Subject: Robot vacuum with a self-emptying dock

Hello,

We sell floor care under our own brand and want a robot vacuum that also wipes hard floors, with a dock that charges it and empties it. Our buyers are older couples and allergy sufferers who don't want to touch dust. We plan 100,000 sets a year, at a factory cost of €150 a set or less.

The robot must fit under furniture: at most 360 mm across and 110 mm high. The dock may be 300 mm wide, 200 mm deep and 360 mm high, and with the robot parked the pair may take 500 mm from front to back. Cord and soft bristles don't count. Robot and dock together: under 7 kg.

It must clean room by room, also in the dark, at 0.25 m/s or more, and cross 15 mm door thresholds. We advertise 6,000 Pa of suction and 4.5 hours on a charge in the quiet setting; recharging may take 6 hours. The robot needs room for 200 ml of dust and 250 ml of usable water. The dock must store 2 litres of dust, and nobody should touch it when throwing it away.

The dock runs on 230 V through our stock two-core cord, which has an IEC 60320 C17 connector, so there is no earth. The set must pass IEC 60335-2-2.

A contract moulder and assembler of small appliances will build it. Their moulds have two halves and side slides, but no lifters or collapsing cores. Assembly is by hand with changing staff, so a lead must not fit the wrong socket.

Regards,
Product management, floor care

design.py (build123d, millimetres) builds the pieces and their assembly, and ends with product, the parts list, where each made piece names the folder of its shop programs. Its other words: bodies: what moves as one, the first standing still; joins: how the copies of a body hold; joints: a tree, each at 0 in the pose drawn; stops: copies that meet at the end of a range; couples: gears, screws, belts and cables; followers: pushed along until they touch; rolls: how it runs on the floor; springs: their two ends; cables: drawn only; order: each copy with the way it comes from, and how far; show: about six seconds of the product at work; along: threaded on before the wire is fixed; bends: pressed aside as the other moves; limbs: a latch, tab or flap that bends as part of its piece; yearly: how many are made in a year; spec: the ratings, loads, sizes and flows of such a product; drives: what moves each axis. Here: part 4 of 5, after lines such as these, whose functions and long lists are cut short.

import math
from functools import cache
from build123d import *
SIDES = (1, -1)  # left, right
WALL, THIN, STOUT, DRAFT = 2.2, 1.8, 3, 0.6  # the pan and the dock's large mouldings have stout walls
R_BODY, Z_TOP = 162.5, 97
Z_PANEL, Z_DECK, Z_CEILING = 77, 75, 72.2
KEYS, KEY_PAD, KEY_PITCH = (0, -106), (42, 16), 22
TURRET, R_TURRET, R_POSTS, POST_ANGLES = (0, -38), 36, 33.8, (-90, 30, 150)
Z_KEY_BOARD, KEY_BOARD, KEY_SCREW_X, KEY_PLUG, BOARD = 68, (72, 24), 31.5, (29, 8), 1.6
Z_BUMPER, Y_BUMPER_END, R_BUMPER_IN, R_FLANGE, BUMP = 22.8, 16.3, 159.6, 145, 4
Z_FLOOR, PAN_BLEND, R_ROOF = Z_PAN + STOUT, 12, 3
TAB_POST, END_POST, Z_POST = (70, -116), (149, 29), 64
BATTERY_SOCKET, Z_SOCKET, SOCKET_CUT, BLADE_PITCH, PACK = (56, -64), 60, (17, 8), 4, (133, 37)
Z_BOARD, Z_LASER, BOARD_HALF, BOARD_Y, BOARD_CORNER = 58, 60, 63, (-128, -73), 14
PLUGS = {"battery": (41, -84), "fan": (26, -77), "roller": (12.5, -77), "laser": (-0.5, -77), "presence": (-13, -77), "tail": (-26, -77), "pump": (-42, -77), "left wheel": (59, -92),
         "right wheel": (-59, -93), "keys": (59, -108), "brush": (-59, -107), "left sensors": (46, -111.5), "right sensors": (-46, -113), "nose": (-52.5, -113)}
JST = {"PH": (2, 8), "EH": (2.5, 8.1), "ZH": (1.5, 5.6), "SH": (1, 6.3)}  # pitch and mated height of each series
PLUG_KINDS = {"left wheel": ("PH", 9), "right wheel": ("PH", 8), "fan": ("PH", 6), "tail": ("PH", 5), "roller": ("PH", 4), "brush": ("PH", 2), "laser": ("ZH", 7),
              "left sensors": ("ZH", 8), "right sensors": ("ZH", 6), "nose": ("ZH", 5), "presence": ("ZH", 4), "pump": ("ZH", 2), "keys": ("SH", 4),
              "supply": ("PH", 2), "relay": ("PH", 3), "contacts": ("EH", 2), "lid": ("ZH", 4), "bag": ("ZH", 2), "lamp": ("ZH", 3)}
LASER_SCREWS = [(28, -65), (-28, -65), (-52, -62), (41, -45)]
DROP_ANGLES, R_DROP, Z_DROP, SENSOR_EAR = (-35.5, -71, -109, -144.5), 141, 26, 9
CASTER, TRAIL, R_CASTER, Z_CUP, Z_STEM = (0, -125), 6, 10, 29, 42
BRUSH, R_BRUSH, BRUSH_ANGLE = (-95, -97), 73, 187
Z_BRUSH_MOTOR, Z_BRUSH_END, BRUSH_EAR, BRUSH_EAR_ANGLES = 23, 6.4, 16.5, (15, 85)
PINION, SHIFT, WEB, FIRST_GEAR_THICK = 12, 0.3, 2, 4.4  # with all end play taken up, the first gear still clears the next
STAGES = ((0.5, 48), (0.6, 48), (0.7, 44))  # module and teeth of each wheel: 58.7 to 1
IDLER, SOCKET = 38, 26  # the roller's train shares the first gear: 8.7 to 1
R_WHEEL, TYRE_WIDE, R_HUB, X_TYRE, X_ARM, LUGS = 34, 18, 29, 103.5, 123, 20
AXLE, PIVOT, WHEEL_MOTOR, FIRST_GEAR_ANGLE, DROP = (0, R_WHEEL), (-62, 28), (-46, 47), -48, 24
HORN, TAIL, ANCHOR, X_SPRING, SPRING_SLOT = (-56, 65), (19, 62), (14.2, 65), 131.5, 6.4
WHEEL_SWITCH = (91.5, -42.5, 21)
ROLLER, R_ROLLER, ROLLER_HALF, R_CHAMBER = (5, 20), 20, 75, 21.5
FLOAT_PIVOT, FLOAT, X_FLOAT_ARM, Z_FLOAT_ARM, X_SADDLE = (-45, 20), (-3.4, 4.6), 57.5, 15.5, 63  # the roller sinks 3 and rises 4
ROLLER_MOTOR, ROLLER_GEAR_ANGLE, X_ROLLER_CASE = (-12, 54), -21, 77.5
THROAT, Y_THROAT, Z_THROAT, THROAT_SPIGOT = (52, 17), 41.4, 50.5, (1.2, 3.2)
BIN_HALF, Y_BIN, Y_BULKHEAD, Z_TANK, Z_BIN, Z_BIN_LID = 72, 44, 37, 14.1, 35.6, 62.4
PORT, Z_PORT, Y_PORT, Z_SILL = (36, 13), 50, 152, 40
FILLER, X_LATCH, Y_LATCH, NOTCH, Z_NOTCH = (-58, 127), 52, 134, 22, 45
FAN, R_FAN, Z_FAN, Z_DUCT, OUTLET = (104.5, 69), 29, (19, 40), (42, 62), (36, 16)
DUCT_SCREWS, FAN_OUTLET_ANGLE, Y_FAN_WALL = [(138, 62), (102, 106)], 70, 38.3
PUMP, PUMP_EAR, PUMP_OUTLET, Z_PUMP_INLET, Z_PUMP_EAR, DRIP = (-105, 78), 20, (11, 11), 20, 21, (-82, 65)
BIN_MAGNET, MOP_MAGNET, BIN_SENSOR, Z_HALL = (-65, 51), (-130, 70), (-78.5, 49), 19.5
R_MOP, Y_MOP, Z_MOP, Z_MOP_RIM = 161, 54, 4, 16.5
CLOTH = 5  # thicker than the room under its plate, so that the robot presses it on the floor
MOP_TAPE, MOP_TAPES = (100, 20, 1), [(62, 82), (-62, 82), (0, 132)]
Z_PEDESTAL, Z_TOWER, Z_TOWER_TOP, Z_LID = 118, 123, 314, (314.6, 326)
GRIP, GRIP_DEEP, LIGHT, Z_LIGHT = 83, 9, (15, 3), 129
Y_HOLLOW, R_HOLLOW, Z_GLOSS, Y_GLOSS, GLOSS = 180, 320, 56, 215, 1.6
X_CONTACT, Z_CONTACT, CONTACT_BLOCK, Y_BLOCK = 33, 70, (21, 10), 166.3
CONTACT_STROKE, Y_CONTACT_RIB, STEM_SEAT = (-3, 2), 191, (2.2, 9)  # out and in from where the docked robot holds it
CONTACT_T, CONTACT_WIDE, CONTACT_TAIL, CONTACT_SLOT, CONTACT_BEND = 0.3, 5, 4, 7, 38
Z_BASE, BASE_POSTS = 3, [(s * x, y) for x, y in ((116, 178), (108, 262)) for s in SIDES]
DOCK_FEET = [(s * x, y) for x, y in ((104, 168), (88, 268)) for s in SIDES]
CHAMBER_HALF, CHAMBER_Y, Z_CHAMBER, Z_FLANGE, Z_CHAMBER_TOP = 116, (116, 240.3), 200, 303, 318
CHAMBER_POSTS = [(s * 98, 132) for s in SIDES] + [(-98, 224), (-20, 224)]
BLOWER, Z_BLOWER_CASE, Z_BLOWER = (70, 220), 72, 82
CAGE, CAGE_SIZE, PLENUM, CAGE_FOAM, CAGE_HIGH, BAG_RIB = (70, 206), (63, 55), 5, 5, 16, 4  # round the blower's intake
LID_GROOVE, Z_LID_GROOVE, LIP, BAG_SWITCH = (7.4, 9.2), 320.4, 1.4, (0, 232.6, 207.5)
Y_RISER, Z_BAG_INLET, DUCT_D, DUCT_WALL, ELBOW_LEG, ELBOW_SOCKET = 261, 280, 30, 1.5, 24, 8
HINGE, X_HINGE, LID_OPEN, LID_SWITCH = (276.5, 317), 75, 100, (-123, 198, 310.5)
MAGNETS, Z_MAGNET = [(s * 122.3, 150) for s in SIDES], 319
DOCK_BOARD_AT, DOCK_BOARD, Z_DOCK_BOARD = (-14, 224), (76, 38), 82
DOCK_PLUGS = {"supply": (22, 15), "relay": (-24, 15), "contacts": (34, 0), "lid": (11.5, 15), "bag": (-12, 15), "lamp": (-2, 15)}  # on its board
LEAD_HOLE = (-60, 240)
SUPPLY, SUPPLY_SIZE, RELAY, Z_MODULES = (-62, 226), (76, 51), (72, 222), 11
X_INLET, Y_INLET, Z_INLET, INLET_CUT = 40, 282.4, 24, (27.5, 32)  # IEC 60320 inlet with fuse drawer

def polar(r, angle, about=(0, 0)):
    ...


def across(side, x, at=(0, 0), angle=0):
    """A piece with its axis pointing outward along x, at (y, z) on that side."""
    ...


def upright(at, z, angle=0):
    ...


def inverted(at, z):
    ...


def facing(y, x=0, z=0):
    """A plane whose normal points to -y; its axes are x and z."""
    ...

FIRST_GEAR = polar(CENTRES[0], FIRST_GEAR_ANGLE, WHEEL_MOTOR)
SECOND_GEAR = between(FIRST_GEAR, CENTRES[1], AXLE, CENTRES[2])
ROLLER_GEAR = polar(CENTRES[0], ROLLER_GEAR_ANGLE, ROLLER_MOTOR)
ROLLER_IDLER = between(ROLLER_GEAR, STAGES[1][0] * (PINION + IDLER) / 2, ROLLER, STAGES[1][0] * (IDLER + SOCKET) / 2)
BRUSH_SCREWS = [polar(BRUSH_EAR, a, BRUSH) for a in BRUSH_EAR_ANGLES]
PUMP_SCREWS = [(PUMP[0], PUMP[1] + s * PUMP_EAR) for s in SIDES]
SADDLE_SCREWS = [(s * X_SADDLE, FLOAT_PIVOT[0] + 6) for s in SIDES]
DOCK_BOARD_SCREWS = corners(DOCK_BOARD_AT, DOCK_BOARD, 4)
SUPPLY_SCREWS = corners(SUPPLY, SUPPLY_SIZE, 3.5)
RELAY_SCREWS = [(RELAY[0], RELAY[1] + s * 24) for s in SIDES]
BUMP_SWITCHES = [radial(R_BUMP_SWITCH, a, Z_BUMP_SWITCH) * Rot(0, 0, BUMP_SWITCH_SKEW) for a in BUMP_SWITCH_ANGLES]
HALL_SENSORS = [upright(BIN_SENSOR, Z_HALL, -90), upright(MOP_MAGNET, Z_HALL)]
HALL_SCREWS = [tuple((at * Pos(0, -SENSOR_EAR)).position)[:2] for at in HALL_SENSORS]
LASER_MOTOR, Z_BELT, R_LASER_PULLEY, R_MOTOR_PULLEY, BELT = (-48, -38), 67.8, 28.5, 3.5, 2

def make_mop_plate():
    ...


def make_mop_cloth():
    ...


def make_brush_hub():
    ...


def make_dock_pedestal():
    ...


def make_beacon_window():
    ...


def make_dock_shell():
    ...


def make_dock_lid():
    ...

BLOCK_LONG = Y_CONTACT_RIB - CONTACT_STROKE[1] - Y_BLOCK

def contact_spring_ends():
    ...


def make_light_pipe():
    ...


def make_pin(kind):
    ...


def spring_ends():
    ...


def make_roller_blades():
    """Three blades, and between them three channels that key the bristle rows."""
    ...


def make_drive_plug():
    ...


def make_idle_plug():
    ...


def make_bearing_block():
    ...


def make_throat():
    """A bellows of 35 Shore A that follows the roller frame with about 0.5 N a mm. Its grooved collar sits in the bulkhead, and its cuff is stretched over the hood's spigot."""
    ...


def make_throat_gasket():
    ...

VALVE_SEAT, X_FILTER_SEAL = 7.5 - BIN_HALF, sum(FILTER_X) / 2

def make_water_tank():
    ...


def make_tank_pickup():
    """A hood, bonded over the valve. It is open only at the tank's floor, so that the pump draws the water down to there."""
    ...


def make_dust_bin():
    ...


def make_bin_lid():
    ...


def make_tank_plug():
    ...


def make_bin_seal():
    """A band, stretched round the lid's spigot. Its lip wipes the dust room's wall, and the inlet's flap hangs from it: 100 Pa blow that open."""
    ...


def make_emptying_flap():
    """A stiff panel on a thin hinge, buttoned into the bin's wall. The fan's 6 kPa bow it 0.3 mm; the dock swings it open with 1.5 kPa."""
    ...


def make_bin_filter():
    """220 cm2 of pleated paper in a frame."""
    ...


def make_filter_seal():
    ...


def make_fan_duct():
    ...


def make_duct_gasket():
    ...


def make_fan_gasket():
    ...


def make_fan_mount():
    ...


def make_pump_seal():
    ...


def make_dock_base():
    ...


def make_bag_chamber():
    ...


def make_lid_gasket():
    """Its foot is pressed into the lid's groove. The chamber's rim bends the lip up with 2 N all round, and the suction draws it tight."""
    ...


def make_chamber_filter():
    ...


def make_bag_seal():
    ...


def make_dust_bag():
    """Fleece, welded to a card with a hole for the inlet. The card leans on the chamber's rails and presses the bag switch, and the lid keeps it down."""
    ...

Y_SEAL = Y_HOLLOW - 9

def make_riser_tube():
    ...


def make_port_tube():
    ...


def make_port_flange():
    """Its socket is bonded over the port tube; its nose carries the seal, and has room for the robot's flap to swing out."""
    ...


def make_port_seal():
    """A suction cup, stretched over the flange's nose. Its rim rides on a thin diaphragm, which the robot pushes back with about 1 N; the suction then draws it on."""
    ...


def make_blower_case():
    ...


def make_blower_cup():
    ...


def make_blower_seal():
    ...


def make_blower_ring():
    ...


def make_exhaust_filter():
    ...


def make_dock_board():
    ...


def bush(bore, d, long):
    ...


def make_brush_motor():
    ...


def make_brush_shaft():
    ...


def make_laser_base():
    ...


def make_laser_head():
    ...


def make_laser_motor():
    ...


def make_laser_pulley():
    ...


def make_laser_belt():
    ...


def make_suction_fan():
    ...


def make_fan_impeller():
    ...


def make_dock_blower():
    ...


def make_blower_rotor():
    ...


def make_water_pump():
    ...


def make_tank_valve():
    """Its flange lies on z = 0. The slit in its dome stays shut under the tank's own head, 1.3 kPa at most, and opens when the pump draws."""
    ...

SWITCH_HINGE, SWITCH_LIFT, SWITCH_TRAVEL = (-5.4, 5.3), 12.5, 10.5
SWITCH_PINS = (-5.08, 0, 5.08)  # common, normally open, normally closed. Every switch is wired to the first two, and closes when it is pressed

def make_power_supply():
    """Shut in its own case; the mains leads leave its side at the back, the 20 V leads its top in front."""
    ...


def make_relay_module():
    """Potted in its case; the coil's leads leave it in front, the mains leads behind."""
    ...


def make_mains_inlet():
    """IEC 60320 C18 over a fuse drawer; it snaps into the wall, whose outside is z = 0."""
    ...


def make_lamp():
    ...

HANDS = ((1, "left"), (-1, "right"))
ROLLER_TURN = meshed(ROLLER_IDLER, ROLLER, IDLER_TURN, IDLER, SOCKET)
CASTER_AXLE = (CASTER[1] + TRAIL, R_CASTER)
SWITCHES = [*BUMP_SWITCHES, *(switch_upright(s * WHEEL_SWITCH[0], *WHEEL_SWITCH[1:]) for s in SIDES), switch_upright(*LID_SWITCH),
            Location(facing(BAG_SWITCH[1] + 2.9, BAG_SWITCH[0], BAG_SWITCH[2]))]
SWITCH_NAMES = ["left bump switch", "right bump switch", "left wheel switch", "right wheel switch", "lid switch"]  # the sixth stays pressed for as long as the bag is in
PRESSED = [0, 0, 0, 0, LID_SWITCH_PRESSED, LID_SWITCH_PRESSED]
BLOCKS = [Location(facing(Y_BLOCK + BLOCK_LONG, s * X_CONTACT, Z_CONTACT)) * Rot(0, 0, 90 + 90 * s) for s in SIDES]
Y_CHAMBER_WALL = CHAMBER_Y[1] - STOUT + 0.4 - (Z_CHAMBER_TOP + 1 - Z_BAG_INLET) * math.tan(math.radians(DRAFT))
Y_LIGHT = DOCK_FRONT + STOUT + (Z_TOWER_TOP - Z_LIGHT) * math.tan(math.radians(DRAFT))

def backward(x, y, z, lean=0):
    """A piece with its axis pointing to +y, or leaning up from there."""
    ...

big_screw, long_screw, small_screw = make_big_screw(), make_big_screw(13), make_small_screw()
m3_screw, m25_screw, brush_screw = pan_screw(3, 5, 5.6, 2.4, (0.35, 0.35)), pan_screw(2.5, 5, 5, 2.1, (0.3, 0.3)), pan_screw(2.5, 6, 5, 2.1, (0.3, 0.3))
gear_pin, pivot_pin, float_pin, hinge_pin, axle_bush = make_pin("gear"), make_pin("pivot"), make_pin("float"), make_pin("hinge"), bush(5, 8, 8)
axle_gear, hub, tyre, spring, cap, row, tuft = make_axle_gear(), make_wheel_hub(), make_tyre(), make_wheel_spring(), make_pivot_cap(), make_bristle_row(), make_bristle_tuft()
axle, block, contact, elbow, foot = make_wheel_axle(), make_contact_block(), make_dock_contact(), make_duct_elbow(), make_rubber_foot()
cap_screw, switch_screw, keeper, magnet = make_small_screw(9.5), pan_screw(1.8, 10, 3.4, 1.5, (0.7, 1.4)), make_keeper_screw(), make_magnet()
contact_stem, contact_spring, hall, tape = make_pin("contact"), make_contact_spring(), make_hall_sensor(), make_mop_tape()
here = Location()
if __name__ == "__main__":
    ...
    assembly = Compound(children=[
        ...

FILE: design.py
        across(1, 0, ROLLER) * make_roller_blades(),  # Roller blades-1
        *[across(1, 0, ROLLER, 60 + 120 * k) * row for k in range(3)],  # Bristle row
        across(1, ROLLER_HALF, ROLLER, ROLLER_TURN) * make_drive_plug(),  # Drive plug-1
        across(-1, ROLLER_HALF, ROLLER) * make_idle_plug(),  # Idle plug-1
        across(-1, ROLLER_HALF - 5.5, ROLLER) * make_pin("roller"),  # Roller pin-1
        across(-1, ROLLER_HALF + 0.3, ROLLER, 180) * make_bearing_block(),  # Bearing block-1
        across(-1, ROLLER_HALF + 0.3, ROLLER) * bush(3.04, 6, 4),  # Roller bush-1
        *[across(s, X_SADDLE - 8.4, FLOAT_PIVOT) * float_pin for s in SIDES],  # Float pin
        *[upright(at, FLOAT_PIVOT[1] + 1.7) * cap for at in SADDLE_SCREWS],  # Pivot cap
        *[upright(at, FLOAT_PIVOT[1] + 3.7) * small_screw for at in SADDLE_SCREWS],  # Pivot cap screw
        Location(facing(Y_THROAT, 0, Z_THROAT)) * make_throat(),  # Throat-1
        backward(0, Y_THROAT, Z_THROAT) * make_throat_gasket(),  # Throat gasket-1

        upright(BRUSH, Z_BRUSH_MOTOR) * make_brush_motor(),  # Brush gearmotor-1
        upright(BRUSH, Z_BRUSH_MOTOR, BRUSH_ANGLE) * make_brush_shaft(),  # Brush shaft-1
        *[upright(at, Z_BRUSH_MOTOR + 1.6) * small_screw for at in BRUSH_SCREWS],  # Gearmotor screw
        upright(BRUSH, 0, BRUSH_ANGLE) * make_brush_hub(),  # Brush hub-1
        *[upright(BRUSH, 0, BRUSH_ANGLE + 120 * k) * tuft for k in range(3)],  # Bristle tuft
        inverted(BRUSH, Z_BRUSH_END) * bush(2.7, 6, 0.5),  # Brush washer-1
        inverted(BRUSH, Z_BRUSH_END - 0.5) * brush_screw,  # Brush screw-1

        upright(TURRET, 0) * make_laser_base(),  # Laser scanner base-1
        upright(TURRET, 0) * make_laser_head(),  # Laser scanner head-1
        upright(TURRET, 66) * bush(20, 23.8, 7),  # Laser bearing inner ring-1
        upright(TURRET, 66) * bush(23.9, 32, 7),  # Laser bearing outer ring-1
        upright(LASER_MOTOR, Z_LASER + 2.5, 90) * make_laser_motor(),  # Laser motor-1
        upright(LASER_MOTOR, Z_LASER + 2.5) * make_laser_pulley(),  # Laser motor pulley-1
        upright((0, 0), Z_BELT) * make_laser_belt(),  # Laser belt-1
        *[upright(at, Z_LASER + 1.6) * small_screw for at in LASER_SCREWS],  # Laser screw

        upright(FAN, Z_FLOOR) * make_fan_mount(),  # Fan mount-1
        upright(FAN, Z_FAN[0], FAN_OUTLET_ANGLE) * make_suction_fan(),  # Suction fan-1
        upright(FAN, Z_FAN[0]) * make_fan_impeller(),  # Fan impeller-1
        upright(FAN, Z_DUCT[0] - 3) * make_fan_gasket(),  # Fan gasket-1
        here * make_fan_duct(),  # Fan duct-1
        across(1, BIN_HALF - 1.3, (FAN[1], sum(Z_DUCT) / 2)) * make_duct_gasket(),  # Duct gasket-1
        *[upright(at, Z_DUCT[0] + THIN) * small_screw for at in DUCT_SCREWS],  # Duct screw
        upright(PUMP, 0) * make_water_pump(),  # Water pump-1
        across(1, -BIN_HALF - 8.2, (PUMP[1], Z_PUMP_INLET)) * make_pump_seal(),  # Pump seal-1
        *[upright(at, Z_PUMP_EAR + 1.6) * small_screw for at in PUMP_SCREWS],  # Pump screw
        here * make_water_tank(),  # Water tank-1
        across(-1, 0.05 - VALVE_SEAT, (PUMP[1], Z_PUMP_INLET)) * make_tank_valve(),  # Tank valve-1
        across(1, VALVE_SEAT - 0.05, (PUMP[1], Z_PUMP_INLET)) * Rot(-DRAFT, 0, 0) * make_tank_pickup(),  # Tank pickup-1
        here * make_dust_bin(),  # Dust bin-1
        here * make_bin_lid(),  # Bin lid-1
        here * make_bin_seal(),  # Bin seal-1
        here * make_bin_filter(),  # Bin filter-1
        here * make_filter_seal(),  # Filter seal-1
        upright(BIN_MAGNET, Z_TANK + 0.2) * magnet,  # Bin magnet-1
        *[at * hall for at in HALL_SENSORS],  # Hall sensor
        *[upright(at, Z_HALL + 1.5) * small_screw for at in HALL_SCREWS],  # Sensor screw
        upright(FILLER, Z_BIN_LID) * make_tank_plug(),  # Tank plug-1
        here * make_emptying_flap(),  # Emptying flap-1
        here * make_mop_plate(),  # Mop plate-1
        upright(MOP_MAGNET, Z_MOP + THIN) * magnet,  # Mop magnet-1
        *[upright(at, CLOTH + MOP_TAPE[2] / 2) * tape for at in MOP_TAPES],  # Hook tape
        *[upright(at, CLOTH) * tape for at in MOP_TAPES],  # Loop tape
        here * make_mop_cloth(),  # Mop cloth-1

        here * make_dock_pedestal(),  # Dock pedestal-1
        here * make_beacon_window(),  # Beacon window-1
        *[at * block for at in BLOCKS],  # Contact block
        *[at * Pos(CONTACT_SLOT, 0, BLOCK_LONG) * contact for at in BLOCKS],  # Dock contact
        *[backward(s * X_CONTACT, Y_BLOCK + STEM_SEAT[0], Z_CONTACT) * contact_stem for s in SIDES],  # Contact stem
        *[backward(s * X_CONTACT, contact_spring_ends()[0], Z_CONTACT) * contact_spring for s in SIDES],  # Contact spring
        Location((*DOCK_BOARD_AT, Z_DOCK_BOARD), (0, 180, 0)) * make_dock_board(),  # Dock board-1
        *[inverted(at, Z_DOCK_BOARD - BOARD) * small_screw for at in DOCK_BOARD_SCREWS],  # Dock board screw
        here * make_dock_base(),  # Dock base-1
        *[upright(at, Z_BASE) * foot for at in DOCK_FEET],  # Rubber foot
        *[inverted(at, Z_TOWER - STOUT - 2) * long_screw for at in BASE_POSTS],  # Base screw
        upright(SUPPLY, Z_MODULES) * make_power_supply(),  # Power supply-1
        upright(RELAY, Z_MODULES) * make_relay_module(),  # Blower relay-1
        *[upright(at, Z_MODULES + 1.6) * small_screw for at in SUPPLY_SCREWS + RELAY_SCREWS],  # Supply screw
        backward(X_INLET, Y_INLET - 0.05, Z_INLET) * make_mains_inlet(),  # Mains inlet-1
        here * make_dock_shell(),  # Dock shell-1
        Location(facing(Y_LIGHT, 0, Z_LIGHT)) * make_light_pipe(),  # Light pipe-1
        Location(facing(Y_LIGHT + 7, 0, Z_LIGHT)) * make_lamp(),  # Indicator lamp-1
        here * make_bag_chamber(),  # Bag chamber-1
        *[inverted(at, Z_CHAMBER - 10) * big_screw for at in CHAMBER_POSTS],  # Chamber screw
        upright((0, 0), Z_CHAMBER + STOUT + PLENUM) * make_chamber_filter(),  # Chamber filter-1
        here * make_dust_bag(),  # Dust bag-1
        backward(0, Y_CHAMBER_WALL - 4, Z_BAG_INLET, -DRAFT) * make_bag_seal(),  # Bag seal-1
        here * make_dock_lid(),  # Dock lid-1
        here * make_lid_gasket(),  # Lid gasket-1
        *[upright(at, Z_MAGNET) * magnet for at in MAGNETS],  # Lid magnet
        *[upright(at, Z_MAGNET - 0.02) * keeper for at in MAGNETS],  # Keeper screw
        *[across(s, X_HINGE - 7, HINGE) * hinge_pin for s in SIDES],  # Hinge pin
        upright((0, Y_RISER), Z_PORT) * elbow,  # Duct elbow-1
        Location((0, Y_RISER, Z_BAG_INLET), (0, 180, 0)) * elbow,  # Duct elbow-2
        upright((0, Y_RISER), Z_PORT + ELBOW_LEG - ELBOW_SOCKET) * make_riser_tube(),  # Riser tube-1
        backward(0, Y_SEAL, Z_PORT) * make_port_tube(),  # Port tube-1
        Location(facing(Y_SEAL, 0, Z_PORT)) * make_port_flange(),  # Port flange-1
        Location(facing(Y_SEAL, 0, Z_PORT)) * make_port_seal(),  # Port seal-1
        upright(BLOWER, 0) * make_blower_case(),  # Blower case-1
        upright(BLOWER, Z_BLOWER_CASE + STOUT) * make_exhaust_filter(),  # Exhaust filter-1
        upright(BLOWER, Z_BLOWER_CASE + STOUT) * make_blower_cup(),  # Blower cup-1
        upright(BLOWER, Z_BLOWER) * make_dock_blower(),  # Dock blower-1
        upright(BLOWER, Z_BLOWER) * make_blower_rotor(),  # Blower rotor-1
        upright(BLOWER, Z_CHAMBER - 28) * make_blower_ring(),  # Blower ring-1
        upright(BLOWER, Z_CHAMBER - 6) * make_blower_seal(),  # Blower seal-1
    ])


# ---------------------------------------------------------------- the product

UP, DOWN, LEFT, RIGHT, BACK, FRONT = [0, 0, 1], [0, 0, -1], [1, 0, 0], [-1, 0, 0], [0, 1, 0], [0, -1, 0]
BLACK, GRAPHITE, WHITE, GREY = "#161617 plastic", "#2b2b2d plastic", "white plastic", "grey plastic"


def copies(name, *numbers):
    return [f"{name}-{n}" for n in numbers]


def first(name, count):
    return copies(name, *range(1, count + 1))


def one(*names):
    return [f"{name}-1" for name in names]


def made(material, finish, *names, **words):
    return {name: {"folder": name.lower().replace(" ", "_"), "material": material, "finish": finish, **words} for name in names}


def standard(size, *names):
    return {name: {"bought": size} for name in names}


def unit(sold_as, **parts):
    """parts: a name with underscores for spaces, and its (material, finish, grams)."""
    return {name.replace("_", " "): {"bought": sold_as, "material": material, "finish": finish, "grams": grams} for name, (material, finish, grams) in parts.items()}


def tapped(d, pitch, places, z0, z1):
    return [{"male": False, "d": d, "pitch": pitch, "from": [x, 0, z0], "to": [x, 0, z1]} for x in places]


def put(names, way=None, travel=40, **words):
    step = {"put": [names] if isinstance(names, str) else names, **words}
    return {**step, "from": way, "travel": travel} if way else step


def group(name, *steps):
    return {"group": name, "steps": list(steps)}


def hinge(name, on, at, axis, **words):
    return {"name": name, "type": "hinge", "on": on, "moves": name, "at": list(at), "axis": axis, **words}


def mesh(follower, driver, teeth, driver_teeth, follower_copy, driver_copy):
    return {"follows": follower, "drive": driver, "ratio": -driver_teeth / teeth, "between": [follower_copy, driver_copy]}


PIECES = {
    **made("ABS", BLACK, "Chassis", "Top shell", "Top panel", "Battery door", "Left wheel frame", "Right wheel frame", "Wheel hub", "Roller frame", "Roller guard", "Roller gear case",
           "Roller tube", "Drive plug", "Idle plug", "Fan duct", "Duct elbow", "Riser tube", "Port tube", "Port flange"),
    **made("ABS", GRAPHITE, "Bumper"),
    **made("ABS V0", BLACK, "Contact block"),
    **made("PC-ABS", BLACK, "Turret cap", "Left wheel arm", "Right wheel arm", "Left gear cover", "Right gear cover"),
    **made("ABS V0", GRAPHITE, "Dock pedestal", "Dock base", "Dock shell", "Dock lid"),
    **made("ABS", "#3a3f42 plastic", "Water tank", "Tank pickup", "Dust bin", "Bin lid"),
    **made("ABS", "#0f6570 plastic", "Mop plate"),
    **made("PC", "#060607 plastic", "Bumper window", "Beacon window"),
    **made("PC", "clear", "Light pipe"),
    **made("ABS V0", "#3a3a3c plastic", "Bag chamber"),
    **made("PP V0", "#3a3a3c plastic", "Blower case"),
    **made("acetal (POM)", WHITE, "First gear", "Axle gear", "Socket gear", "Caster roller", "Bearing block", "Pivot cap"),
    **made("PA6", "#e8e2c8 plastic", "Wheel pinion", "Roller pinion", "Second gear", "Idler gear", "Socket bush"),
    **made("PA6", BLACK, "Caster fork", "Roller gear cover"),
    **made("TPE", "#303032 rubber", "Tyre"),
    **made("TPU", "black rubber", "Brush hub"),
    **made("silicone", "#1c1c1e rubber", "Key pad", "Tank plug", "Pump seal"),  # the key pad is translucent under its black coat
    **made("silicone", "#1c1c1e rubber", "Lid gasket", "Port seal", "Throat", "Bin seal", "Emptying flap"),
    **made("rubber EPDM", "black rubber", "Blower cup", "Blower ring", "Roller blades", "Scraper lip", "Fan mount"),
    **made("foam", "dark grey foam", "Battery pad", "Fan gasket", "Duct gasket", "Chamber filter", "Exhaust filter", "Blower seal", "Throat gasket", "Bag seal"),  # open cells in the filters, closed in the rest
    **made("felt", "#55595c fabric", "Mop cloth"),
    **made("stainless spring steel 301", "stainless steel", "Bumper spring", flexible=True),
    **made("phosphor bronze", "nickel", "Dock contact"),
    **made("brass C260", "nickel", "Charge plate"),
    **made("spring steel", "steel", "Wheel spring", "Contact spring"),
    **made("cold-heading steel C10C", "zinc steel", "Caster stem", "Wheel axle"),
    **made("cold-heading steel C10C", "nickel", "Gear pin", "Pivot pin", "Float pin", "Roller pin", "Caster pin", "Hinge pin", "Contact stem"),
    **made("mild steel S235", "zinc steel", "Counterweight"),
    **made("FR4", "green", "Main board", "Key board", "Dock board"),
    **standard("TAPPING 2.9x9.5", "Shell screw", "Door screw", "Module screw", "Chamber screw"), **standard("TAPPING 2.9x13", "Base screw"), **standard("TAPPING 2.9x22", "Counterweight screw"),
    **standard("TAPPING 2.2x6.5", "Key board screw", "Plate screw", "Eye screw", "Spring screw", "Sensor screw", "Board screw", "Cover screw", "Pivot cap screw",
               "Gearmotor screw", "Laser screw", "Duct screw", "Pump screw", "Dock board screw", "Supply screw"),
    # These three have a nylon locking patch
    **standard("ISO7045 M3x5", "Wheel motor screw"), **standard("ISO7045 M2.5x5", "Roller motor screw"), **standard("ISO7045 M2.5x6", "Brush screw"),
    **standard("TAPPING 2.2x9.5", "Cap screw"), **standard("TAPPING 1.8x10", "Switch screw"), **standard("MAGNET 6x4", "Lid magnet", "Bin magnet", "Mop magnet"),
    **standard("WOOD 3x12", "Keeper screw"),
    **standard("ISO7089 M2.5", "Brush washer"), **standard("DIN6799 3.2", "Stem clip"),
    **standard("FOOT 10x3", "Rubber foot"), **standard("LED 3", "Indicator lamp"),
    **unit("sintered bush 5 x 8 x 8", Axle_bush=("bronze", "bronze", 1.7)), **unit("sintered bush 3 x 6 x 4", Roller_bush=("bronze", "bronze", 0.6)),
    **unit("sintered bush 4 x 7 x 4", Cover_bush=("bronze", "bronze", 0.7)),
    **unit("brushed DC motor 370, 12 V, 5600 rpm, 4 W, knurled shaft 9 long, with Hall encoder and suppression capacitors", Wheel_motor=("steel", "zinc steel", 38), Wheel_motor_rotor=("steel", "steel", 17)),
    **unit("brushed DC motor 385, 12 V, 12500 rpm, 14 W, knurled shaft 9 long, with suppression capacitors", Roller_motor=("steel", "zinc steel", 52), Roller_motor_rotor=("steel", "steel", 24)),
    **unit("side brush gear motor 25 mm, 12 V, 2 W, 40 to 1, 180 rpm, with suppression capacitors", Brush_gearmotor=("steel", "zinc steel", 48), Brush_shaft=("steel", "steel", 6)),
    **unit("360 degree laser scanner, 5 V, 2 W, with DC motor, suppression capacitor, belt drive, angle encoder and optical data link", Laser_scanner_base=("PC-ABS", BLACK, 48), Laser_scanner_head=("PC-ABS", BLACK, 62),
           Laser_bearing_inner_ring=("steel", "steel", 6), Laser_bearing_outer_ring=("steel", "steel", 12), Laser_motor=("steel", "zinc steel", 16), Laser_motor_pulley=("brass", "brass", 7),
           Laser_belt=("rubber", "black rubber", 1)),
    **unit("brushless motor with suction fan, Hall sensors and driver, 14.4 V, 50 W, 38000 rpm, 6000 Pa", Suction_fan=("PBT", BLACK, 85), Fan_impeller=("PBT", GREY, 35)),
    **unit("vacuum motor 230 V, 650 W, universal, with two ball bearings, suppressor and thermal cut-out", Dock_blower=("steel", "zinc steel", 480), Blower_rotor=("steel", "aluminium", 290)),
    **unit("diaphragm water pump, 12 V, 1.5 W, with suppression capacitor", Water_pump=("POM", WHITE, 55)),
    **unit("silicone cross-slit valve 6.4 mm, opens at 4 kPa", Tank_valve=("silicone", "white rubber", 0.2)),
    **unit("lithium-ion battery pack 14.4 V 5.2 Ah, 75 Wh, with protection board and thermistor", Battery=("PVC", "#1f5fd0 plastic", 400)),
    **unit("snap-in blade connector for battery packs, 3 poles, 12 A, with leads", Battery_socket=("PA6 V0", BLACK, 4)),
    **unit("infrared drop sensor module, 3.3 V", Drop_sensor=("PC", BLACK, 2)), **unit("Hall switch module, 3.3 V, 2 mT", Hall_sensor=("PC", BLACK, 1)),
    **unit("infrared receiver module, 38 kHz, 3.3 V", Dock_receiver=("PC", BLACK, 1)), **unit("infrared wall sensor module, 3.3 V", Wall_sensor=("PC", BLACK, 1)),
    **unit("lever microswitch 12.8 x 5.8 with solder pins, 30 V, 1 A", Microswitch=("pbt", "black plastic", 0.5), Switch_lever=("stainless steel 301", "stainless steel", 0.1)),
    **unit("tuft of nylon bristles", Bristle_tuft=("nylon", "black plastic", 0.3)), **unit("strip of nylon bristles", Bristle_row=("nylon", GREY, 2)),
    **unit("pleated paper filter 81 x 20 x 22 with mesh and foam seal", Bin_filter=("paper", "white paper", 9), Filter_seal=("foam", "dark grey foam", 0.3)),
    **unit("hook and loop tape 100 x 20", Hook_tape=("nylon", "black fabric", 0.6), Loop_tape=("nylon", "black fabric", 0.6)),
    **unit("fleece dust bag 2.4 l with card", Dust_bag=("fabric", "white fabric", 30)),
    **unit("enclosed class II power supply 230 V to 20 V, 1.2 A, 24 W, fused, with double-insulated leads", Power_supply=("PC V0", BLACK, 120)),
    **unit("potted relay module, 5 V coil, 250 V 10 A, with driver, reinforced insulation and leads", Blower_relay=("PBT V0", "blue plastic", 32)),
    **unit("IEC appliance inlet C18, 10 A, with fuse and terminal boot, snap-in, 3 mm panel", Mains_inlet=("PA6", BLACK, 17)),
}
PIECES["Wheel motor"]["threads"] = tapped(3, 0.5, (-8.5, 8.5), 0, -3.5)
PIECES["Roller motor"]["threads"] = tapped(2.5, 0.45, (-8, 8), 0, -3.5)
PIECES["Brush shaft"]["threads"] = tapped(2.5, 0.45, (0,), Z_BRUSH_END - Z_BRUSH_MOTOR, Z_BRUSH_END + 7 - Z_BRUSH_MOTOR)

LASER_FIXED = one("Laser scanner base", "Laser bearing inner ring", "Laser motor", "Laser belt")
BIN = one("Water tank", "Tank valve", "Tank pickup", "Bin magnet", "Dust bin", "Bin lid", "Bin seal", "Bin filter", "Filter seal", "Tank plug", "Emptying flap")
BODIES = {
    "robot": one("Chassis"),
    "bumper": one("Bumper", "Bumper window"),
    "caster": one("Caster fork", "Caster stem", "Stem clip"),
    "caster roller": one("Caster roller", "Caster pin"),
    "roller frame": [*one("Roller frame", "Roller guard", "Scraper lip", "Roller gear case", "Roller gear cover", "Roller motor", "Socket bush", "Cover bush", "Bearing block", "Roller bush"),
                     *copies("Cover screw", 7, 8, 9), *first("Roller motor screw", 2), *copies("Gear pin", 5, 6), *first("Float pin", 2)],
    "roller": [*one("Socket gear", "Roller tube", "Roller blades", "Drive plug", "Idle plug", "Roller pin"), *first("Bristle row", 3)],
    "roller idler": one("Idler gear"),
    "roller first gear": ["First gear-3"],
    "roller motor": one("Roller motor rotor", "Roller pinion"),
    "side brush": [*one("Brush shaft", "Brush hub", "Brush washer", "Brush screw"), *first("Bristle tuft", 3)],
    "laser head": one("Laser scanner head", "Laser bearing outer ring"),
    "laser motor": one("Laser motor pulley"),
    "fan": one("Fan impeller"),
    "bin": BIN,
    "dock": [*one("Dock pedestal", "Beacon window", "Dock board", "Dock base", "Power supply", "Blower relay", "Mains inlet", "Dock shell", "Light pipe", "Indicator lamp", "Bag chamber",
                  "Chamber filter", "Dust bag", "Bag seal", "Riser tube", "Port tube", "Port flange", "Port seal", "Blower case", "Exhaust filter", "Blower cup", "Dock blower", "Blower ring", "Blower seal"),
             *first("Contact spring", 2), *first("Dock board screw", 4), *first("Rubber foot", 4), *first("Base screw", 4), *first("Supply screw", 6),
             *first("Chamber screw", 4), *first("Duct elbow", 2), *first("Hinge pin", 2), *first("Keeper screw", 2), *copies("Microswitch", 5, 6), "Switch lever-6"],
    **{f"{hand} contact": [f"{name}-{k}" for name in ("Contact block", "Dock contact", "Contact stem")] for k, (_, hand) in enumerate(HANDS, 1)},
    "lid": [*one("Dock lid", "Lid gasket"), *first("Lid magnet", 2)],
    "blower": one("Blower rotor"),
    **{name: [f"Switch lever-{k}"] for k, name in enumerate(SWITCH_NAMES, 1)},
}

JOINTS = [
    # The leaf spring returns the bumper, which can also swing a little in its slots and trip one switch alone
    {"name": "bumper", "type": "slide", "on": "robot", "moves": "bumper", "at": [0, -R_BODY, Z_POST], "axis": BACK, "range": [0, BUMP], "holds_by": "load"},
    hinge("caster", "robot", (*CASTER, Z_CUP), UP),
    hinge("caster roller", "caster", (0, *CASTER_AXLE), LEFT),
    hinge("roller frame", "robot", (0, *FLOAT_PIVOT), LEFT, range=list(FLOAT), lifted=True, holds_by="load"),  # it rides on the floor, and hangs on its lower stop only in the air
    hinge("roller", "roller frame", (0, *ROLLER), LEFT),
    hinge("roller idler", "roller frame", (X_ROLLER_CASE + 7, *ROLLER_IDLER), LEFT),
    hinge("roller first gear", "roller frame", (X_ROLLER_CASE + 7, *ROLLER_GEAR), LEFT),
    hinge("roller motor", "roller frame", (X_ROLLER_CASE, *ROLLER_MOTOR), LEFT),
    hinge("side brush", "robot", (*BRUSH, Z_BRUSH_MOTOR), UP),
    hinge("laser head", "robot", (*TURRET, Z_BELT), UP),
    hinge("laser motor", "robot", (*LASER_MOTOR, Z_BELT), UP),
    hinge("fan", "robot", (*FAN, Z_FAN[0]), UP),
    {"name": "undock", "type": "slide", "on": "robot", "moves": "dock", "at": [0, R_BODY, Z_PORT], "axis": BACK, "range": [0, 400], "loose": True},
    {"name": "bin", "type": "slide", "on": "robot", "moves": "bin", "at": [0, 100, Z_BIN], "axis": BACK, "range": [0, 130], "comes_out": True, "holds_by": one("Bin lid", "Top shell"),
     "after": {"bin latch": 5}},
    hinge("lid", "dock", (0, *HINGE), RIGHT, range=[0, LID_OPEN], holds_by="hand"),  # magnets keep it shut; open, it leans past centre
    *({"name": f"{hand} contact", "type": "slide", "on": "dock", "moves": f"{hand} contact", "at": [s * X_CONTACT, Y_HOLLOW, Z_CONTACT], "axis": BACK, "range": list(CONTACT_STROKE)} for s, hand in HANDS),
    hinge("blower", "dock", (*BLOWER, Z_BLOWER), UP),
    *(hinge(name, "dock" if pressed else "robot", (at * Pos(*SWITCH_HINGE, 2.9)).position, list(-Plane(at).z_dir), range=[-pressed, SWITCH_TRAVEL - pressed])
      for name, at, pressed in zip(SWITCH_NAMES, SWITCHES, PRESSED)),
]
COUPLES = [
    mesh("roller idler", "roller", IDLER, SOCKET, "Idler gear-1", "Socket gear-1"),
    mesh("roller first gear", "roller idler", PINION, IDLER, "First gear-3", "Idler gear-1"),
    mesh("roller motor", "roller first gear", PINION, STAGES[0][1], "Roller pinion-1", "First gear-3"),
    {"follows": "laser motor", "drive": "laser head", "between": one("Laser motor pulley", "Laser scanner head"), "belt": "Laser belt-1"},
]
JOINS = [
    [*one("Top panel", "Top shell"), "glue"], [*one("Bumper window", "Bumper"), "glue"], [*one("Battery pad", "Chassis"), "glue"], [*one("Battery socket", "Chassis"), "snap"],
    *([f"Microswitch-{k}", "Chassis-1", "snap"] for k in (3, 4)), ["Microswitch-5", "Bag chamber-1", "snap"], ["Microswitch-6", "Bag chamber-1", "press"],
    [*one("Throat gasket", "Throat"), "press"],
    [*one("Fan mount", "Chassis"), "press"], [*one("Fan mount", "Suction fan"), "press"],
    [*one("Caster stem", "Caster fork"), "press"], [*one("Caster pin", "Caster roller"), "press"], [*one("Stem clip", "Caster stem"), "snap"],
    [*one("Roller gear case", "Roller frame"), "glue"], [*one("Roller guard", "Roller frame"), "snap"], [*one("Scraper lip", "Roller guard"), "glue"],
    [*one("Roller pinion", "Roller motor rotor"), "press"], [*one("Socket bush", "Roller gear case"), "press"], [*one("Cover bush", "Roller gear cover"), "press"],
    *([pin_, "Roller gear case-1", "press"] for pin_ in copies("Gear pin", 5, 6)),
    [*one("Roller blades", "Roller tube"), "glue"], *([row_, "Roller blades-1", "glue"] for row_ in first("Bristle row", 3)),  # each row of tufts is one strip
    [*one("Drive plug", "Roller tube"), "glue"], [*one("Idle plug", "Roller tube"), "glue"], [*one("Roller pin", "Idle plug"), "press"], [*one("Roller bush", "Bearing block"), "press"],
    *([pin_, "Roller frame-1", "press"] for pin_ in first("Float pin", 2)), *(["Brush hub-1", tuft_, "overmould"] for tuft_ in first("Bristle tuft", 3)),
    [*one("Fan gasket", "Fan duct"), "glue"], [*one("Duct gasket", "Fan duct"), "glue"], [*one("Pump seal", "Water pump"), "press"],
    [*one("Dust bin", "Water tank"), "weld"], [*one("Tank valve", "Water tank"), "press"], [*one("Bin lid", "Dust bin"), "snap"], [*one("Tank plug", "Dust bin"), "press"],
    [*one("Tank pickup", "Water tank"), "glue"],
    [*one("Bin seal", "Bin lid"), "press"], [*one("Emptying flap", "Dust bin"), "snap"], [*one("Bin magnet", "Water tank"), "glue"], [*one("Mop magnet", "Mop plate"), "glue"],
    [*one("Mop plate", "Chassis"), "snap"], *([name, "Mop plate-1", "glue"] for name in first("Hook tape", 3)), *([name, "Mop cloth-1", "sew"] for name in first("Loop tape", 3)),
    [*one("Beacon window", "Dock pedestal"), "glue"], *([f"{name}-{k}", f"Contact block-{k}", "press"] for name in ("Dock contact", "Contact stem") for k in (1, 2)),
    *([foot_, "Dock base-1", "glue"] for foot_ in first("Rubber foot", 4)), [*one("Light pipe", "Dock shell"), "glue"], [*one("Indicator lamp", "Light pipe"), "glue"],
    [*one("Mains inlet", "Dock pedestal"), "snap"], [*one("Lid gasket", "Dock lid"), "press"], *([pin_, "Bag chamber-1", "press"] for pin_ in first("Hinge pin", 2)),
    ["Riser tube-1", "Duct elbow-2", "glue"], ["Port tube-1", "Duct elbow-1", "glue"], [*one("Port tube", "Dock pedestal"), "glue"],  # the riser only plugs into the lower elbow, so the tower lifts off
    [*one("Port flange", "Port tube"), "glue"], [*one("Port seal", "Port flange"), "press"], [*one("Bag seal", "Bag chamber"), "glue"], *([name, "Dock lid-1", "glue"] for name in first("Lid magnet", 2)),
    [*one("Blower cup", "Blower case"), "press"], [*one("Blower cup", "Dock blower"), "press"], [*one("Exhaust filter", "Blower case"), "press"],
    [*one("Chamber filter", "Bag chamber"), "press"], [*one("Blower ring", "Dock blower"), "glue"], [*one("Blower seal", "Dock blower"), "glue"],
]
STOPS = [
    {"joint": "bumper", "at": 0, "between": one("Bumper", "Top shell")}, {"joint": "bumper", "at": BUMP, "between": one("Bumper", "Top shell")},
    {"joint": "roller frame", "at": FLOAT[0], "between": one("Roller frame", "Chassis")}, {"joint": "roller frame", "at": FLOAT[1], "between": one("Roller frame", "Top shell")},
    {"joint": "lid", "at": LID_OPEN, "between": one("Dock lid", "Dock shell")},
]
DRIVES = [
    {"joint": "roller", "by": one("Roller motor", "Roller motor rotor"), "rated": 0.055, "peak": 0.17, "speed": 7500},  # the bridge's current limit sets the peak
    {"joint": "side brush", "by": one("Brush gearmotor", "Brush shaft"), "rated": 0.04, "peak": 0.15, "speed": 1080},
    {"joint": "laser head", "by": one("Laser motor", "Laser motor pulley"), "rated": 0.004, "peak": 0.018, "speed": 1980},
    {"joint": "fan", "by": one("Suction fan", "Fan impeller"), "rated": 0.009, "peak": 0.02, "speed": 228000},  # 92 m/s at the impeller's rim
    {"joint": "blower", "by": one("Dock blower", "Blower rotor"), "rated": 0.12, "peak": 0.3, "speed": 180000},
]
SPRINGS, WHEEL_MODULES = [], []
for k, (s, hand) in enumerate(HANDS, 1):
    arm, cover, frame = one(*(f"{hand.title()} {name}" for name in ("wheel arm", "gear cover", "wheel frame")))
    motor, rotor, pinion, gear_1, gear_2, gear_3, bearing, centre, tread, shaft, pivot, coil = (f"{name}-{k}" for name in (
        "Wheel motor", "Wheel motor rotor", "Wheel pinion", "First gear", "Second gear", "Axle gear", "Axle bush", "Wheel hub", "Tyre", "Wheel axle", "Pivot pin", "Wheel spring"))
    pins, motor_bolts, cover_bolts = copies("Gear pin", 2 * k - 1, 2 * k), copies("Wheel motor screw", 2 * k - 1, 2 * k), copies("Cover screw", 3 * k - 2, 3 * k - 1, 3 * k)
    out, inward, x = [s, 0, 0], [-s, 0, 0], s * X_ARM
    BODIES.update({f"{hand} arm": [arm, cover, motor, bearing, *pins, *motor_bolts, *cover_bolts], f"{hand} wheel": [shaft, gear_3, centre, tread],
                   f"{hand} second gear": [gear_2], f"{hand} first gear": [gear_1], f"{hand} motor": [rotor, pinion]})
    JOINTS += [hinge(f"{hand} arm", "robot", (x, *PIVOT), RIGHT, range=[0, DROP], lifted=True, holds_by="load"),
               *(hinge(f"{hand} {name}", f"{hand} arm", (x, *at), LEFT) for name, at in (("wheel", AXLE), ("second gear", SECOND_GEAR), ("first gear", FIRST_GEAR), ("motor", WHEEL_MOTOR)))]
    COUPLES += [mesh(f"{hand} second gear", f"{hand} wheel", PINION, STAGES[2][1], gear_2, gear_3), mesh(f"{hand} first gear", f"{hand} second gear", PINION, STAGES[1][1], gear_1, gear_2),
                mesh(f"{hand} motor", f"{hand} first gear", PINION, STAGES[0][1], pinion, gear_1)]
    JOINS += [[pinion, rotor, "press"], [bearing, arm, "press"], *([pin_, arm, "press"] for pin_ in pins), [pivot, frame, "press"], [tread, centre, "overmould"],
              [gear_3, shaft, "press"], [centre, shaft, "press"]]
    STOPS += [{"joint": f"{hand} arm", "at": 0, "between": [arm, frame]}, {"joint": f"{hand} arm", "at": DROP, "between": [arm, "Chassis-1"]}]
    DRIVES.append({"joint": f"{hand} wheel", "by": [motor, rotor], "rated": 0.14, "peak": 0.6, "speed": 500})
    STOPS += [{"joint": f"{hand} contact", "at": at, "between": [f"{name}-{k}", "Dock pedestal-1"]} for name, at in zip(("Contact stem", "Contact block"), CONTACT_STROKE)]
    SPRINGS.append({"copy": f"Contact spring-{k}", **{end: [body, [s * X_CONTACT, y, Z_CONTACT]] for end, body, y in zip(("from", "to"), (f"{hand} contact", "dock"), contact_spring_ends())}})
    SPRINGS.append({"copy": coil, "from": [f"{hand} arm", [s * X_SPRING, *spring_ends()[0]]], "to": ["robot", [s * X_SPRING, *spring_ends()[1]]]})
    WHEEL_MODULES += [
        group(f"{hand} wheel", put(centre), put(tread, in_place="poured")),
        group(f"{hand} module", put(arm), put(bearing, inward), put([motor, rotor], inward), put(motor_bolts, out), put(pinion, out), put(pins, out), put(shaft, out), put(gear_3, out), put(gear_1, out),
              put(gear_2, out), put(cover, out), put(cover_bolts, out), put(f"@{hand} wheel", inward, 45), put(frame, UP, 65), put(pivot, out, 60), put(coil, UP))]

ORDER = [
    *WHEEL_MODULES,
    group("roller", put("Roller tube-1"), put("Roller blades-1", LEFT, 160), *(put(name, [0, *polar(1, 80 + 120 * n)]) for n, name in enumerate(first("Bristle row", 3))),
          put("Drive plug-1", LEFT), put("Idle plug-1", RIGHT),
          put("Roller pin-1", RIGHT), put("Roller bush-1", RIGHT), put("Bearing block-1", RIGHT)),
    group("roller cover", put("Roller gear cover-1"), put("Cover bush-1", RIGHT)),
    group("roller drive", put("Roller gear case-1"), put("Socket bush-1", LEFT), put(one("Roller motor", "Roller motor rotor"), RIGHT), put(first("Roller motor screw", 2), LEFT), put("Roller pinion-1", LEFT),
          put(copies("Gear pin", 5, 6), LEFT), put("First gear-3", LEFT), put("Socket gear-1", LEFT), put("Idler gear-1", LEFT), put("@roller cover", LEFT), put(copies("Cover screw", 7, 8, 9), LEFT)),
    group("guard", put("Roller guard-1"), put("Scraper lip-1", DOWN)),
    group("roller module", put("Roller frame-1"), put("@roller drive", LEFT, 50), put("Float pin-1", LEFT, 45), put("Float pin-2", RIGHT, 45),
          put("Throat-1", BACK), put("Throat gasket-1", BACK)),
    group("caster roller", put("Caster roller-1"), put("Caster pin-1", LEFT)),
    group("caster", put("Caster fork-1"), put("Caster stem-1", DOWN, 50), put("@caster roller", DOWN)),
    group("duct", put("Fan duct-1"), put("Fan gasket-1", DOWN), put("Duct gasket-1", RIGHT)),
    group("pump", put("Water pump-1"), put("Pump seal-1", LEFT)),
    group("bumper", put("Bumper-1"), put("Bumper window-1", FRONT, 170)),
    group("top", put("Top shell-1"), put("Turret cap-1", UP), put(first("Cap screw", 3), DOWN, 70), put("Top panel-1", UP), put("Key pad-1", DOWN, 70), put("Key board-1", DOWN, 70),
          put(first("Key board screw", 2), DOWN, 70), put([*first("Dock receiver", 3), "Wall sensor-1"], DOWN, 70), put(first("Eye screw", 4), DOWN, 70),
          put(first("Charge plate", 2), DOWN, 70), put(first("Plate screw", 2), DOWN, 70)),
    group("brush", put(first("Bristle tuft", 3)), put("Brush hub-1", in_place="poured")),
    group("bin lid", put("Bin lid-1"), put("Bin seal-1", DOWN)),
    group("bin", put("Water tank-1"), put("Tank valve-1", LEFT, 12), put("Tank pickup-1", UP), put("Bin magnet-1", DOWN), put("Dust bin-1", UP), put("Emptying flap-1", BACK),
          put(one("Bin filter", "Filter seal"), UP), put("@bin lid", UP), put("Tank plug-1", UP)),
    group("mop", put("Mop plate-1"), put("Mop magnet-1", UP), *(put([f"Hook tape-{n}", f"Loop tape-{n}"], DOWN) for n in (1, 2, 3)), put("Mop cloth-1", DOWN)),
    put("Chassis-1"), put("Battery socket-1", DOWN, 70), put("@caster", DOWN, 50), put("Stem clip-1", path=[[-8, 0, 0], [0, 0, 40]]),
    put([*first("Drop sensor", 4), *first("Hall sensor", 2)], UP, 60), put(first("Sensor screw", 6), UP, 60),
    *(put([f"Microswitch-{n}", f"Switch lever-{n}"], UP, 60) for n in range(1, 5)),
    put(first("Switch screw", 2), UP), put("Bumper spring-1", UP), put(first("Spring screw", 2), UP), put(one("Brush gearmotor", "Brush shaft"), UP, 70), put(first("Gearmotor screw", 2), UP, 60),
    put("@roller module", UP, 80), put(first("Pivot cap", 2), UP, 60), put(first("Pivot cap screw", 2), UP, 60),
    put("@left module", UP, 80), put("@right module", UP, 80), put(first("Module screw", 6), UP, 60),
    put("Fan mount-1", UP, 70), put(one("Suction fan", "Fan impeller"), UP, 70), put("@duct", UP), put(first("Duct screw", 2), UP), put("@pump", UP, 70), put(first("Pump screw", 2), UP, 60),
    put("Counterweight-1", UP, 60), put(first("Counterweight screw", 2), UP, 60),
    put("Main board-1", UP), put(first("Board screw", 4), UP), put([*LASER_FIXED, *BODIES["laser head"], *BODIES["laser motor"]], UP), put(first("Laser screw", 4), UP),
    put("@bumper", UP, 80), put("@top", UP, 90), put(first("Shell screw", 8), DOWN, 80),
    put("Battery pad-1", DOWN, 60), put("Battery-1", DOWN, 60), put("Battery door-1", DOWN), put(first("Door screw", 3), DOWN),
    put("@roller", turn={"at": [X_ROLLER_CASE - 0.9, *ROLLER], "axis": FRONT, "angle": 6}, path=[[-7, 0, -0.7], [0, 0, -50]]), put("@guard", DOWN),
    put("@brush", DOWN), put("Brush washer-1", DOWN), put("Brush screw-1", DOWN), put("@bin", BACK, 130), put("@mop", DOWN),

    group("lid", put("Dock lid-1"), put("Lid gasket-1", DOWN), put(first("Lid magnet", 2), DOWN)),
    group("chamber", put("Bag chamber-1"), put("Duct elbow-2", BACK, 50), put("Riser tube-1", DOWN), put("Chamber filter-1", UP, 130), put(["Microswitch-6", "Switch lever-6"], UP, 130),
          put("Bag seal-1", path=[[0, -10, 0], [0, 0, 80]]),
          put(["Microswitch-5", "Switch lever-5"], UP), put(first("Keeper screw", 2), UP), put("Hinge pin-1", LEFT, 70), put("Hinge pin-2", RIGHT, 70), put("Dust bag-1", UP, 130), put("@lid", UP)),
    group("blower", put(one("Dock blower", "Blower rotor")), put("Blower ring-1", UP), put("Blower seal-1", UP)),
    group("tower", put("Dock shell-1"), put("Light pipe-1", path=[[0, 12, 0], [0, 0, 200]]), put("Indicator lamp-1", path=[[0, 12, 0], [0, 0, 200]]), put("Blower case-1", UP, 260),
          put("Exhaust filter-1", UP, 260), put("Blower cup-1", UP, 260), put("@blower", UP, 260), put("@chamber", UP, 260), put(first("Chamber screw", 4), DOWN, 140)),
    group("base", put("Dock base-1"), put(one("Power supply", "Blower relay"), UP, 120), put(first("Supply screw", 6), UP, 120), put(first("Rubber foot", 4), DOWN)),
    *(group(f"contact {n}", put(f"Contact block-{n}"), put(f"Dock contact-{n}", FRONT)) for n in (1, 2)),
    group("dock", put("Dock pedestal-1"), put("Beacon window-1", UP, 80), put(first("Contact spring", 2), FRONT, 60), *(put(f"@contact {n}", FRONT, 60) for n in (1, 2)),
          put(first("Contact stem", 2), path=[[0, 28, 0], [0, 0, -90]]), put("Dock board-1", DOWN, 120), put(first("Dock board screw", 4), DOWN, 120), put("Duct elbow-1", DOWN, 90),
          put("Port tube-1", FRONT, 150), put("Port flange-1", FRONT, 70), put("Port seal-1", FRONT, 70), put("@tower", UP, 80), put("Mains inlet-1", BACK),
          put("@base", DOWN, 130), put(first("Base screw", 4), DOWN, 140)),
    put("@dock", BACK, 80),
]


def lead(d, colour, *stops, on="robot", to=None):
    """A cable along these corners, each rounded to over three diameters. Its last run moves with the body named in to."""
    points = [Vector(at) for at in stops]
    ways = [(b - a).normalized() for a, b in zip(points, points[1:])]
    stations = [(points[0], ways[0])]
    for at, a, b in zip(points[1:], ways, ways[1:]):
        back = 3.1 * d * math.tan(math.radians(a.get_angle(b) / 2))
        stations += [(at - a * back, a), (at + b * back, b)]
    stations.append((points[-1], ways[-1]))
    return {"d": d, "finish": f"{colour} rubber", "through": [[to if to and k >= len(stations) - 3 else on, list(at), list(way)] for k, (at, way) in enumerate(stations)]}


def along_row(plug, pin):
    """How far this pin lies from the middle of its plug."""
    series, pins = PLUG_KINDS[plug]
    return (pin - (pins + 1) / 2) * JST[series][0]


def plugged(plug, pin, colour, toward, *stops, to=None):
    """A lead that rises from this pin of a plug of the main board, and runs level under the deck toward a place. The plugs on the right are turned against those on the left."""
    (x, y), z, high, offset = PLUGS[plug], Z_CEILING - 0.8, JST[PLUG_KINDS[plug][0]][1], along_row(plug, pin)
    x, y = (x, y + math.copysign(1, x) * offset) if abs(x) > 45 else (x + offset, y)
    return lead(1.2, colour, (x, y, Z_BOARD + BOARD + high), (x, y, z), (*toward, z), *stops, to=to)


def dock_plugged(plug, pin, colour, toward, *stops, to=None):
    """A lead that hangs from this pin of a plug of the dock's board, which is upside down, and runs level toward a place."""
    x, y, z = DOCK_BOARD_AT[0] - DOCK_PLUGS[plug][0], DOCK_BOARD_AT[1] + DOCK_PLUGS[plug][1], Z_DOCK_BOARD - BOARD - 11.8
    high, offset = JST[PLUG_KINDS[plug][0]][1], along_row(plug, pin)
    x, y = (x - offset, y) if DOCK_PLUGS[plug][1] else (x, y + offset)
    return lead(1.2, colour, (x, y, Z_DOCK_BOARD - BOARD - high), (x, y, z), (*toward, z), *stops, on="dock", to=to)


def mains(colour, *stops):
    """A core with two layers of insulation. These keep to the back of the base, 10 or more from every low-voltage lead."""
    return lead(3, colour, *stops, on="dock")


# Rails of the robot: 14.4 V, 9.2 A with every drive at its limit, from the pack through its socket, J1 (10 A), a 10 A fuse and the power latch Q7;
# 3.3 V, 1 A from U7; 5 V, 0.5 A from U6, which the controller turns off with the scanner. There are no brakes: the bridges short the motors.
# Charging: 20 V, 1.1 A from the plates through J2 and the charger U10 to the pack, ahead of the latch. Plus is on the right (-x), on robot and dock alike.
# Wheel motors: bridges U3 and U4, 1 A each, by J3 and J4, with their Hall encoders and the wheel switches.
# Roller motor: bridge U5, 2.75 A, by two contacts a lead of J6. Fan: 3.5 A by two contacts a lead of J5, with speed and pulses.
# Side brush: bridge U9, 0.33 A, by J7. Pump: Q4 behind a resettable fuse, by J8. Scanner: 5 V and data by J9, its motor on Q5.
# Drop sensors and bump switches: J10 and J11. Dock receivers: J2 and J12. Wall sensor: J12. Bin and mop sensors: J14. Keys: J13.
# Either key, a dropped wheel, a drop sensor, a missing bin or a bridge at its limit makes the controller cut every drive; a long press on start drops the latch.
# Rails of the dock: 230 V, 3 A from the fused inlet to the supply, and through the relay to the blower; 20 V, 1.2 A from the supply to J1,
# and through Q1 and J2 to the contacts; 5 V from U1 for the relay (J3, by way of the lid switch on J4 and the bag switch on J6), the lamp (J5) and the beams.
# The leads to the top shell are long enough to be plugged in while it is held 100 above its place.
PAIR, TRIO = ((1, -1, "red"), (2, 1, "black")), ((1, -1, "red"), (2, 0, "black"), (3, 1, "white"))  # pin, lane and colour
CABLES = [
    *(lead(2, colour, (x, -74, 64), (x, -44 - 2.4 * k, 67 + 2 * k), (x_socket, -44 - 2.4 * k, 67 + 2 * k), (x_socket, BATTERY_SOCKET[1] + SOCKET_CUT[1] / 2 - 0.1, Z_SOCKET + 4.5))
      for k, colour in ((1, "red"), (0, "white"), (-1, "black")) for x, x_socket in [(PLUGS["battery"][0] + k * BLADE_PITCH, BATTERY_SOCKET[0] + k * BLADE_PITCH)]),
    *(plugged("fan", 6 - k, colour, (56, -75 + 1.3 * k), (86, -67, z), (x, -54, z), (x, 20, z), (79 + 1.4 * k, 32, 68), (79 + 1.4 * k, 43.5, 68), (79 + 1.4 * k, 43.5, 30), (79 + 1.4 * k, 54.5 - 1.7 * k, 30))
      for k, colour in enumerate(("red", "red", "black", "black", "white")) for x, z in [(93.4 + 1.4 * (k % 2), 70 - 1.4 * (k // 2))]),
    *(plugged("roller", pin, "red", (29 + k, -62), (38.4 + 0.6 * k, -30, 67), (38.4 + 0.6 * k, -22, 62.6), (38.4 + 0.6 * k, -9.8, 62.6), to="roller frame") for pin, k in zip((2, 1), SIDES)),
    *(plugged("roller", pin, "black", (32 + k, -63), (38.4 + 0.6 * k, -34, 67), (38.4 + 0.6 * k, -34, 45.4), (38.4 + 0.6 * k, -16.4, 45.4), to="roller frame") for pin, k in zip((4, 3), SIDES)),
    *(plugged("laser", pin, colour, polar(31.2, 238 + 3 * k, TURRET), (*polar(31.2, 238 + 3 * k, TURRET), Z_LASER + 4)) for pin, k, colour in TRIO),
    *(plugged("laser", 5 + pin, colour, (-40, -71), (-66, y - 8, 70), (-66, y, 48.5), (-49.2, y, 48.5)) for (pin, _, colour), y in zip(PAIR, (-46.1, -29.9))),
    *(plugged("pump", pin, colour, (-60, -70 + k), (-86, -68 + k, 69), (-92 + k, -54, 69), (-92 + k, 60, 69), (-105 + 5 * k, 72, 69), (-105 + 5 * k, 72, 62)) for pin, k, colour in PAIR),
    *(plugged("presence", pin, "white", (-58, -66 + k), (-84, -64, 67), (-89 - k, -54, 66), (-89 - k, 44, 66), (*at, 52), (*at, Z_HALL + 1.5)) for pin, k, at in ((3, -1, BIN_SENSOR), (4, 1, MOP_MAGNET))),
    *(plugged("brush", pin, colour, (-68, -102 - k), (-88, -97 - 3 * k, 71), (-88, -97 - 3 * k, 57)) for pin, k, colour in PAIR),
    *(plugged("tail", pin, colour, (-71 + 2 * k, -63), (-71 + 2 * k, 14, 68), (-44 + 3 * k, 35, 66.6), *((x, y, 66.9) for x, y in run))
      for k, (pin, colour, run) in enumerate(((1, "red", [(-44, 136), (-30.9, 147.8)]), (5, "white", [(-41, 143.6), (-22, 143.6), (-13.5, 146.3)]),
                                              (4, "white", [(-38, 142.3), (4, 142.3), (12.8, 146.2)]), (2, "black", [(-35, 141), (27, 141), (30.9, 147.8)])))),
    plugged("nose", 4, "white", (-37, -131), (-37, -131, 33), (-27, -135, 33), (-27, -135, 54.5), (-16, -140, 54.5), (-5, -140, 54.5)),
    plugged("nose", 5, "white", (-76, -84), (-76, -84, 32), (-80, -74, 32), (-80, -74, 68), (-104, -82, 68), (-114.4, -81.7, 57)),
    plugged("keys", 2, "white", (90, -102), (90, -102, 33), (98, -93, 33), (98, -93, 69), (KEY_PLUG[0], -84, 70.6), (KEY_PLUG[0], KEYS[1] + KEY_PLUG[1] + 2, 69.4)),
    lead(4, "white", *((PUMP[0] + PUMP_OUTLET[0], PUMP[1] + PUMP_OUTLET[1], z) for z in (36, 50)), (*DRIP, 50), (*DRIP, Z_FLOOR + 7)),  # water hose
]
for s, hand in HANDS:
    CABLES += [
        *(plugged(f"{hand} wheel", pin, colour, (s * 76, -92 + k), (s * (89 + k), -84, 48), (s * (89 + k), -64, 67), (s * (89 + k), -52.7, 54.4), to=f"{hand} arm") for pin, k, colour in PAIR),
        plugged(f"{hand} wheel", 5, "white", (s * 76, -88.5), (s * 89, -82, 53), (s * 89, -62, 69.5), (s * 89, -50.5, 56.4), to=f"{hand} arm"),
        *(plugged(f"{hand} wheel", pin, "white", (s * (84.5 + k), -63.5 - k), (s * (84.5 + k), -63.5 - k, z), (s * WHEEL_SWITCH[0], -56, z), (s * WHEEL_SWITCH[0], WHEEL_SWITCH[1] + u - 0.6, z))
          for pin, k, u, z in zip((8, 7), SIDES, SWITCH_PINS, (17.6, 15.4))),
        plugged(f"{hand} sensors", 4, "white", (s * 42, -129.6), (s * 42, -129.6, 50), (s * 49.5, -132, 36), (s * 49.5, -132, Z_DROP + 1.5)),
        plugged(f"{hand} sensors", 5, "white", (s * 66, -98), (s * 104, -85, 70), (s * 112, -85.8, 52), (s * 112, -85.8, Z_DROP + 1.5)),
        *(plugged(f"{hand} sensors", pin, "white", (s * (58 + k), -121.5 + k), (s * (58 + k), -121.5 + k, 52), (x, y, 44), (x, y, 32.2))
          for pin, k, u in zip((2, 6), (-1, 1), SWITCH_PINS) for x, y, _ in [(BUMP_SWITCHES[SIDES.index(s)] * Pos(u, -4)).position]),
        dock_plugged("contacts", *((2, "black") if s > 0 else (1, "red")), (-48 + 11 * (1 + s), 212 + s), (s * (X_CONTACT - CONTACT_SLOT), 211, 68), (s * (X_CONTACT - CONTACT_SLOT), 196, Z_CONTACT),
                     (s * (X_CONTACT - CONTACT_SLOT), Y_BLOCK + 10, Z_CONTACT), to=f"{hand} contact"),
    ]
NEUTRAL, LIVE = ((X_INLET + 7 * k, Y_INLET - 32, Z_INLET + 3) for k in (-1, 1))
CABLES += [
    mains("blue", NEUTRAL, (NEUTRAL[0], 237, 24), (-31, 237, 22)), mains("brown", LIVE, (LIVE[0], 232, 19), (-31, 232, 19)),
    mains("brown", LIVE, (LIVE[0], 238, 25), (RELAY[0] - 13, 238, 23)),
    mains("brown", (RELAY[0], 237, 29), (RELAY[0], 237, 42), (BLOWER[0] + 2, BLOWER[1], 58), (BLOWER[0] + 2, BLOWER[1], Z_BLOWER)),
    mains("blue", NEUTRAL, (NEUTRAL[0], 238, 32), (52, 232, 42), (BLOWER[0] - 2, BLOWER[1], 56), (BLOWER[0] - 2, BLOWER[1], Z_BLOWER)),
    *(dock_plugged("supply", pin, colour, (-56 - k, 228 + k), (-78 - 2 * k, 207, 52), (-78 - 2 * k, 207, Z_MODULES + 24)) for pin, k, colour in PAIR),
    *(dock_plugged("relay", pin, colour, (22 - 1.4 * k, 216), (42 - 2 * k, 198, 52), (RELAY[0] - 3 * k, 192, 20), (RELAY[0] - 3 * k, RELAY[1] - 20.5, 20)) for pin, k, colour in TRIO),
    *(dock_plugged("lid", pin, "white", (LEAD_HOLE[0] - 2, LEAD_HOLE[1] + k), (LEAD_HOLE[0] - 2, LEAD_HOLE[1] + k, 140), (-75, 203 + k, 150), (LID_SWITCH[0], LID_SWITCH[1] + u, 175),
                   (LID_SWITCH[0], LID_SWITCH[1] + u, LID_SWITCH[2] - 5)) for pin, k, u in zip((2, 1), (-1, 1), SWITCH_PINS)),
    *(dock_plugged("bag", pin, "white", (LEAD_HOLE[0] + k, LEAD_HOLE[1] + 3.5), (LEAD_HOLE[0] + k, LEAD_HOLE[1] + 3.5, 140), (-30, 240 + k, 165), (BAG_SWITCH[0] + u, BAG_SWITCH[1], 185),
                   (BAG_SWITCH[0] + u, BAG_SWITCH[1], BAG_SWITCH[2] - 5)) for pin, k, u in zip((2, 1), (-1, 1), SWITCH_PINS)),
    *(dock_plugged("lamp", pin, colour, (LEAD_HOLE[0] + 2, LEAD_HOLE[1] - 2 + k), (LEAD_HOLE[0] + 2, LEAD_HOLE[1] - 2 + k, 140), (-40 + k, 170, 134), (1.3 * k, 145, Z_LIGHT),
                   (1.3 * k, Y_LIGHT + 11, Z_LIGHT)) for pin, k, colour in ((1, 1, "red"), (3, -1, "black"))),
]
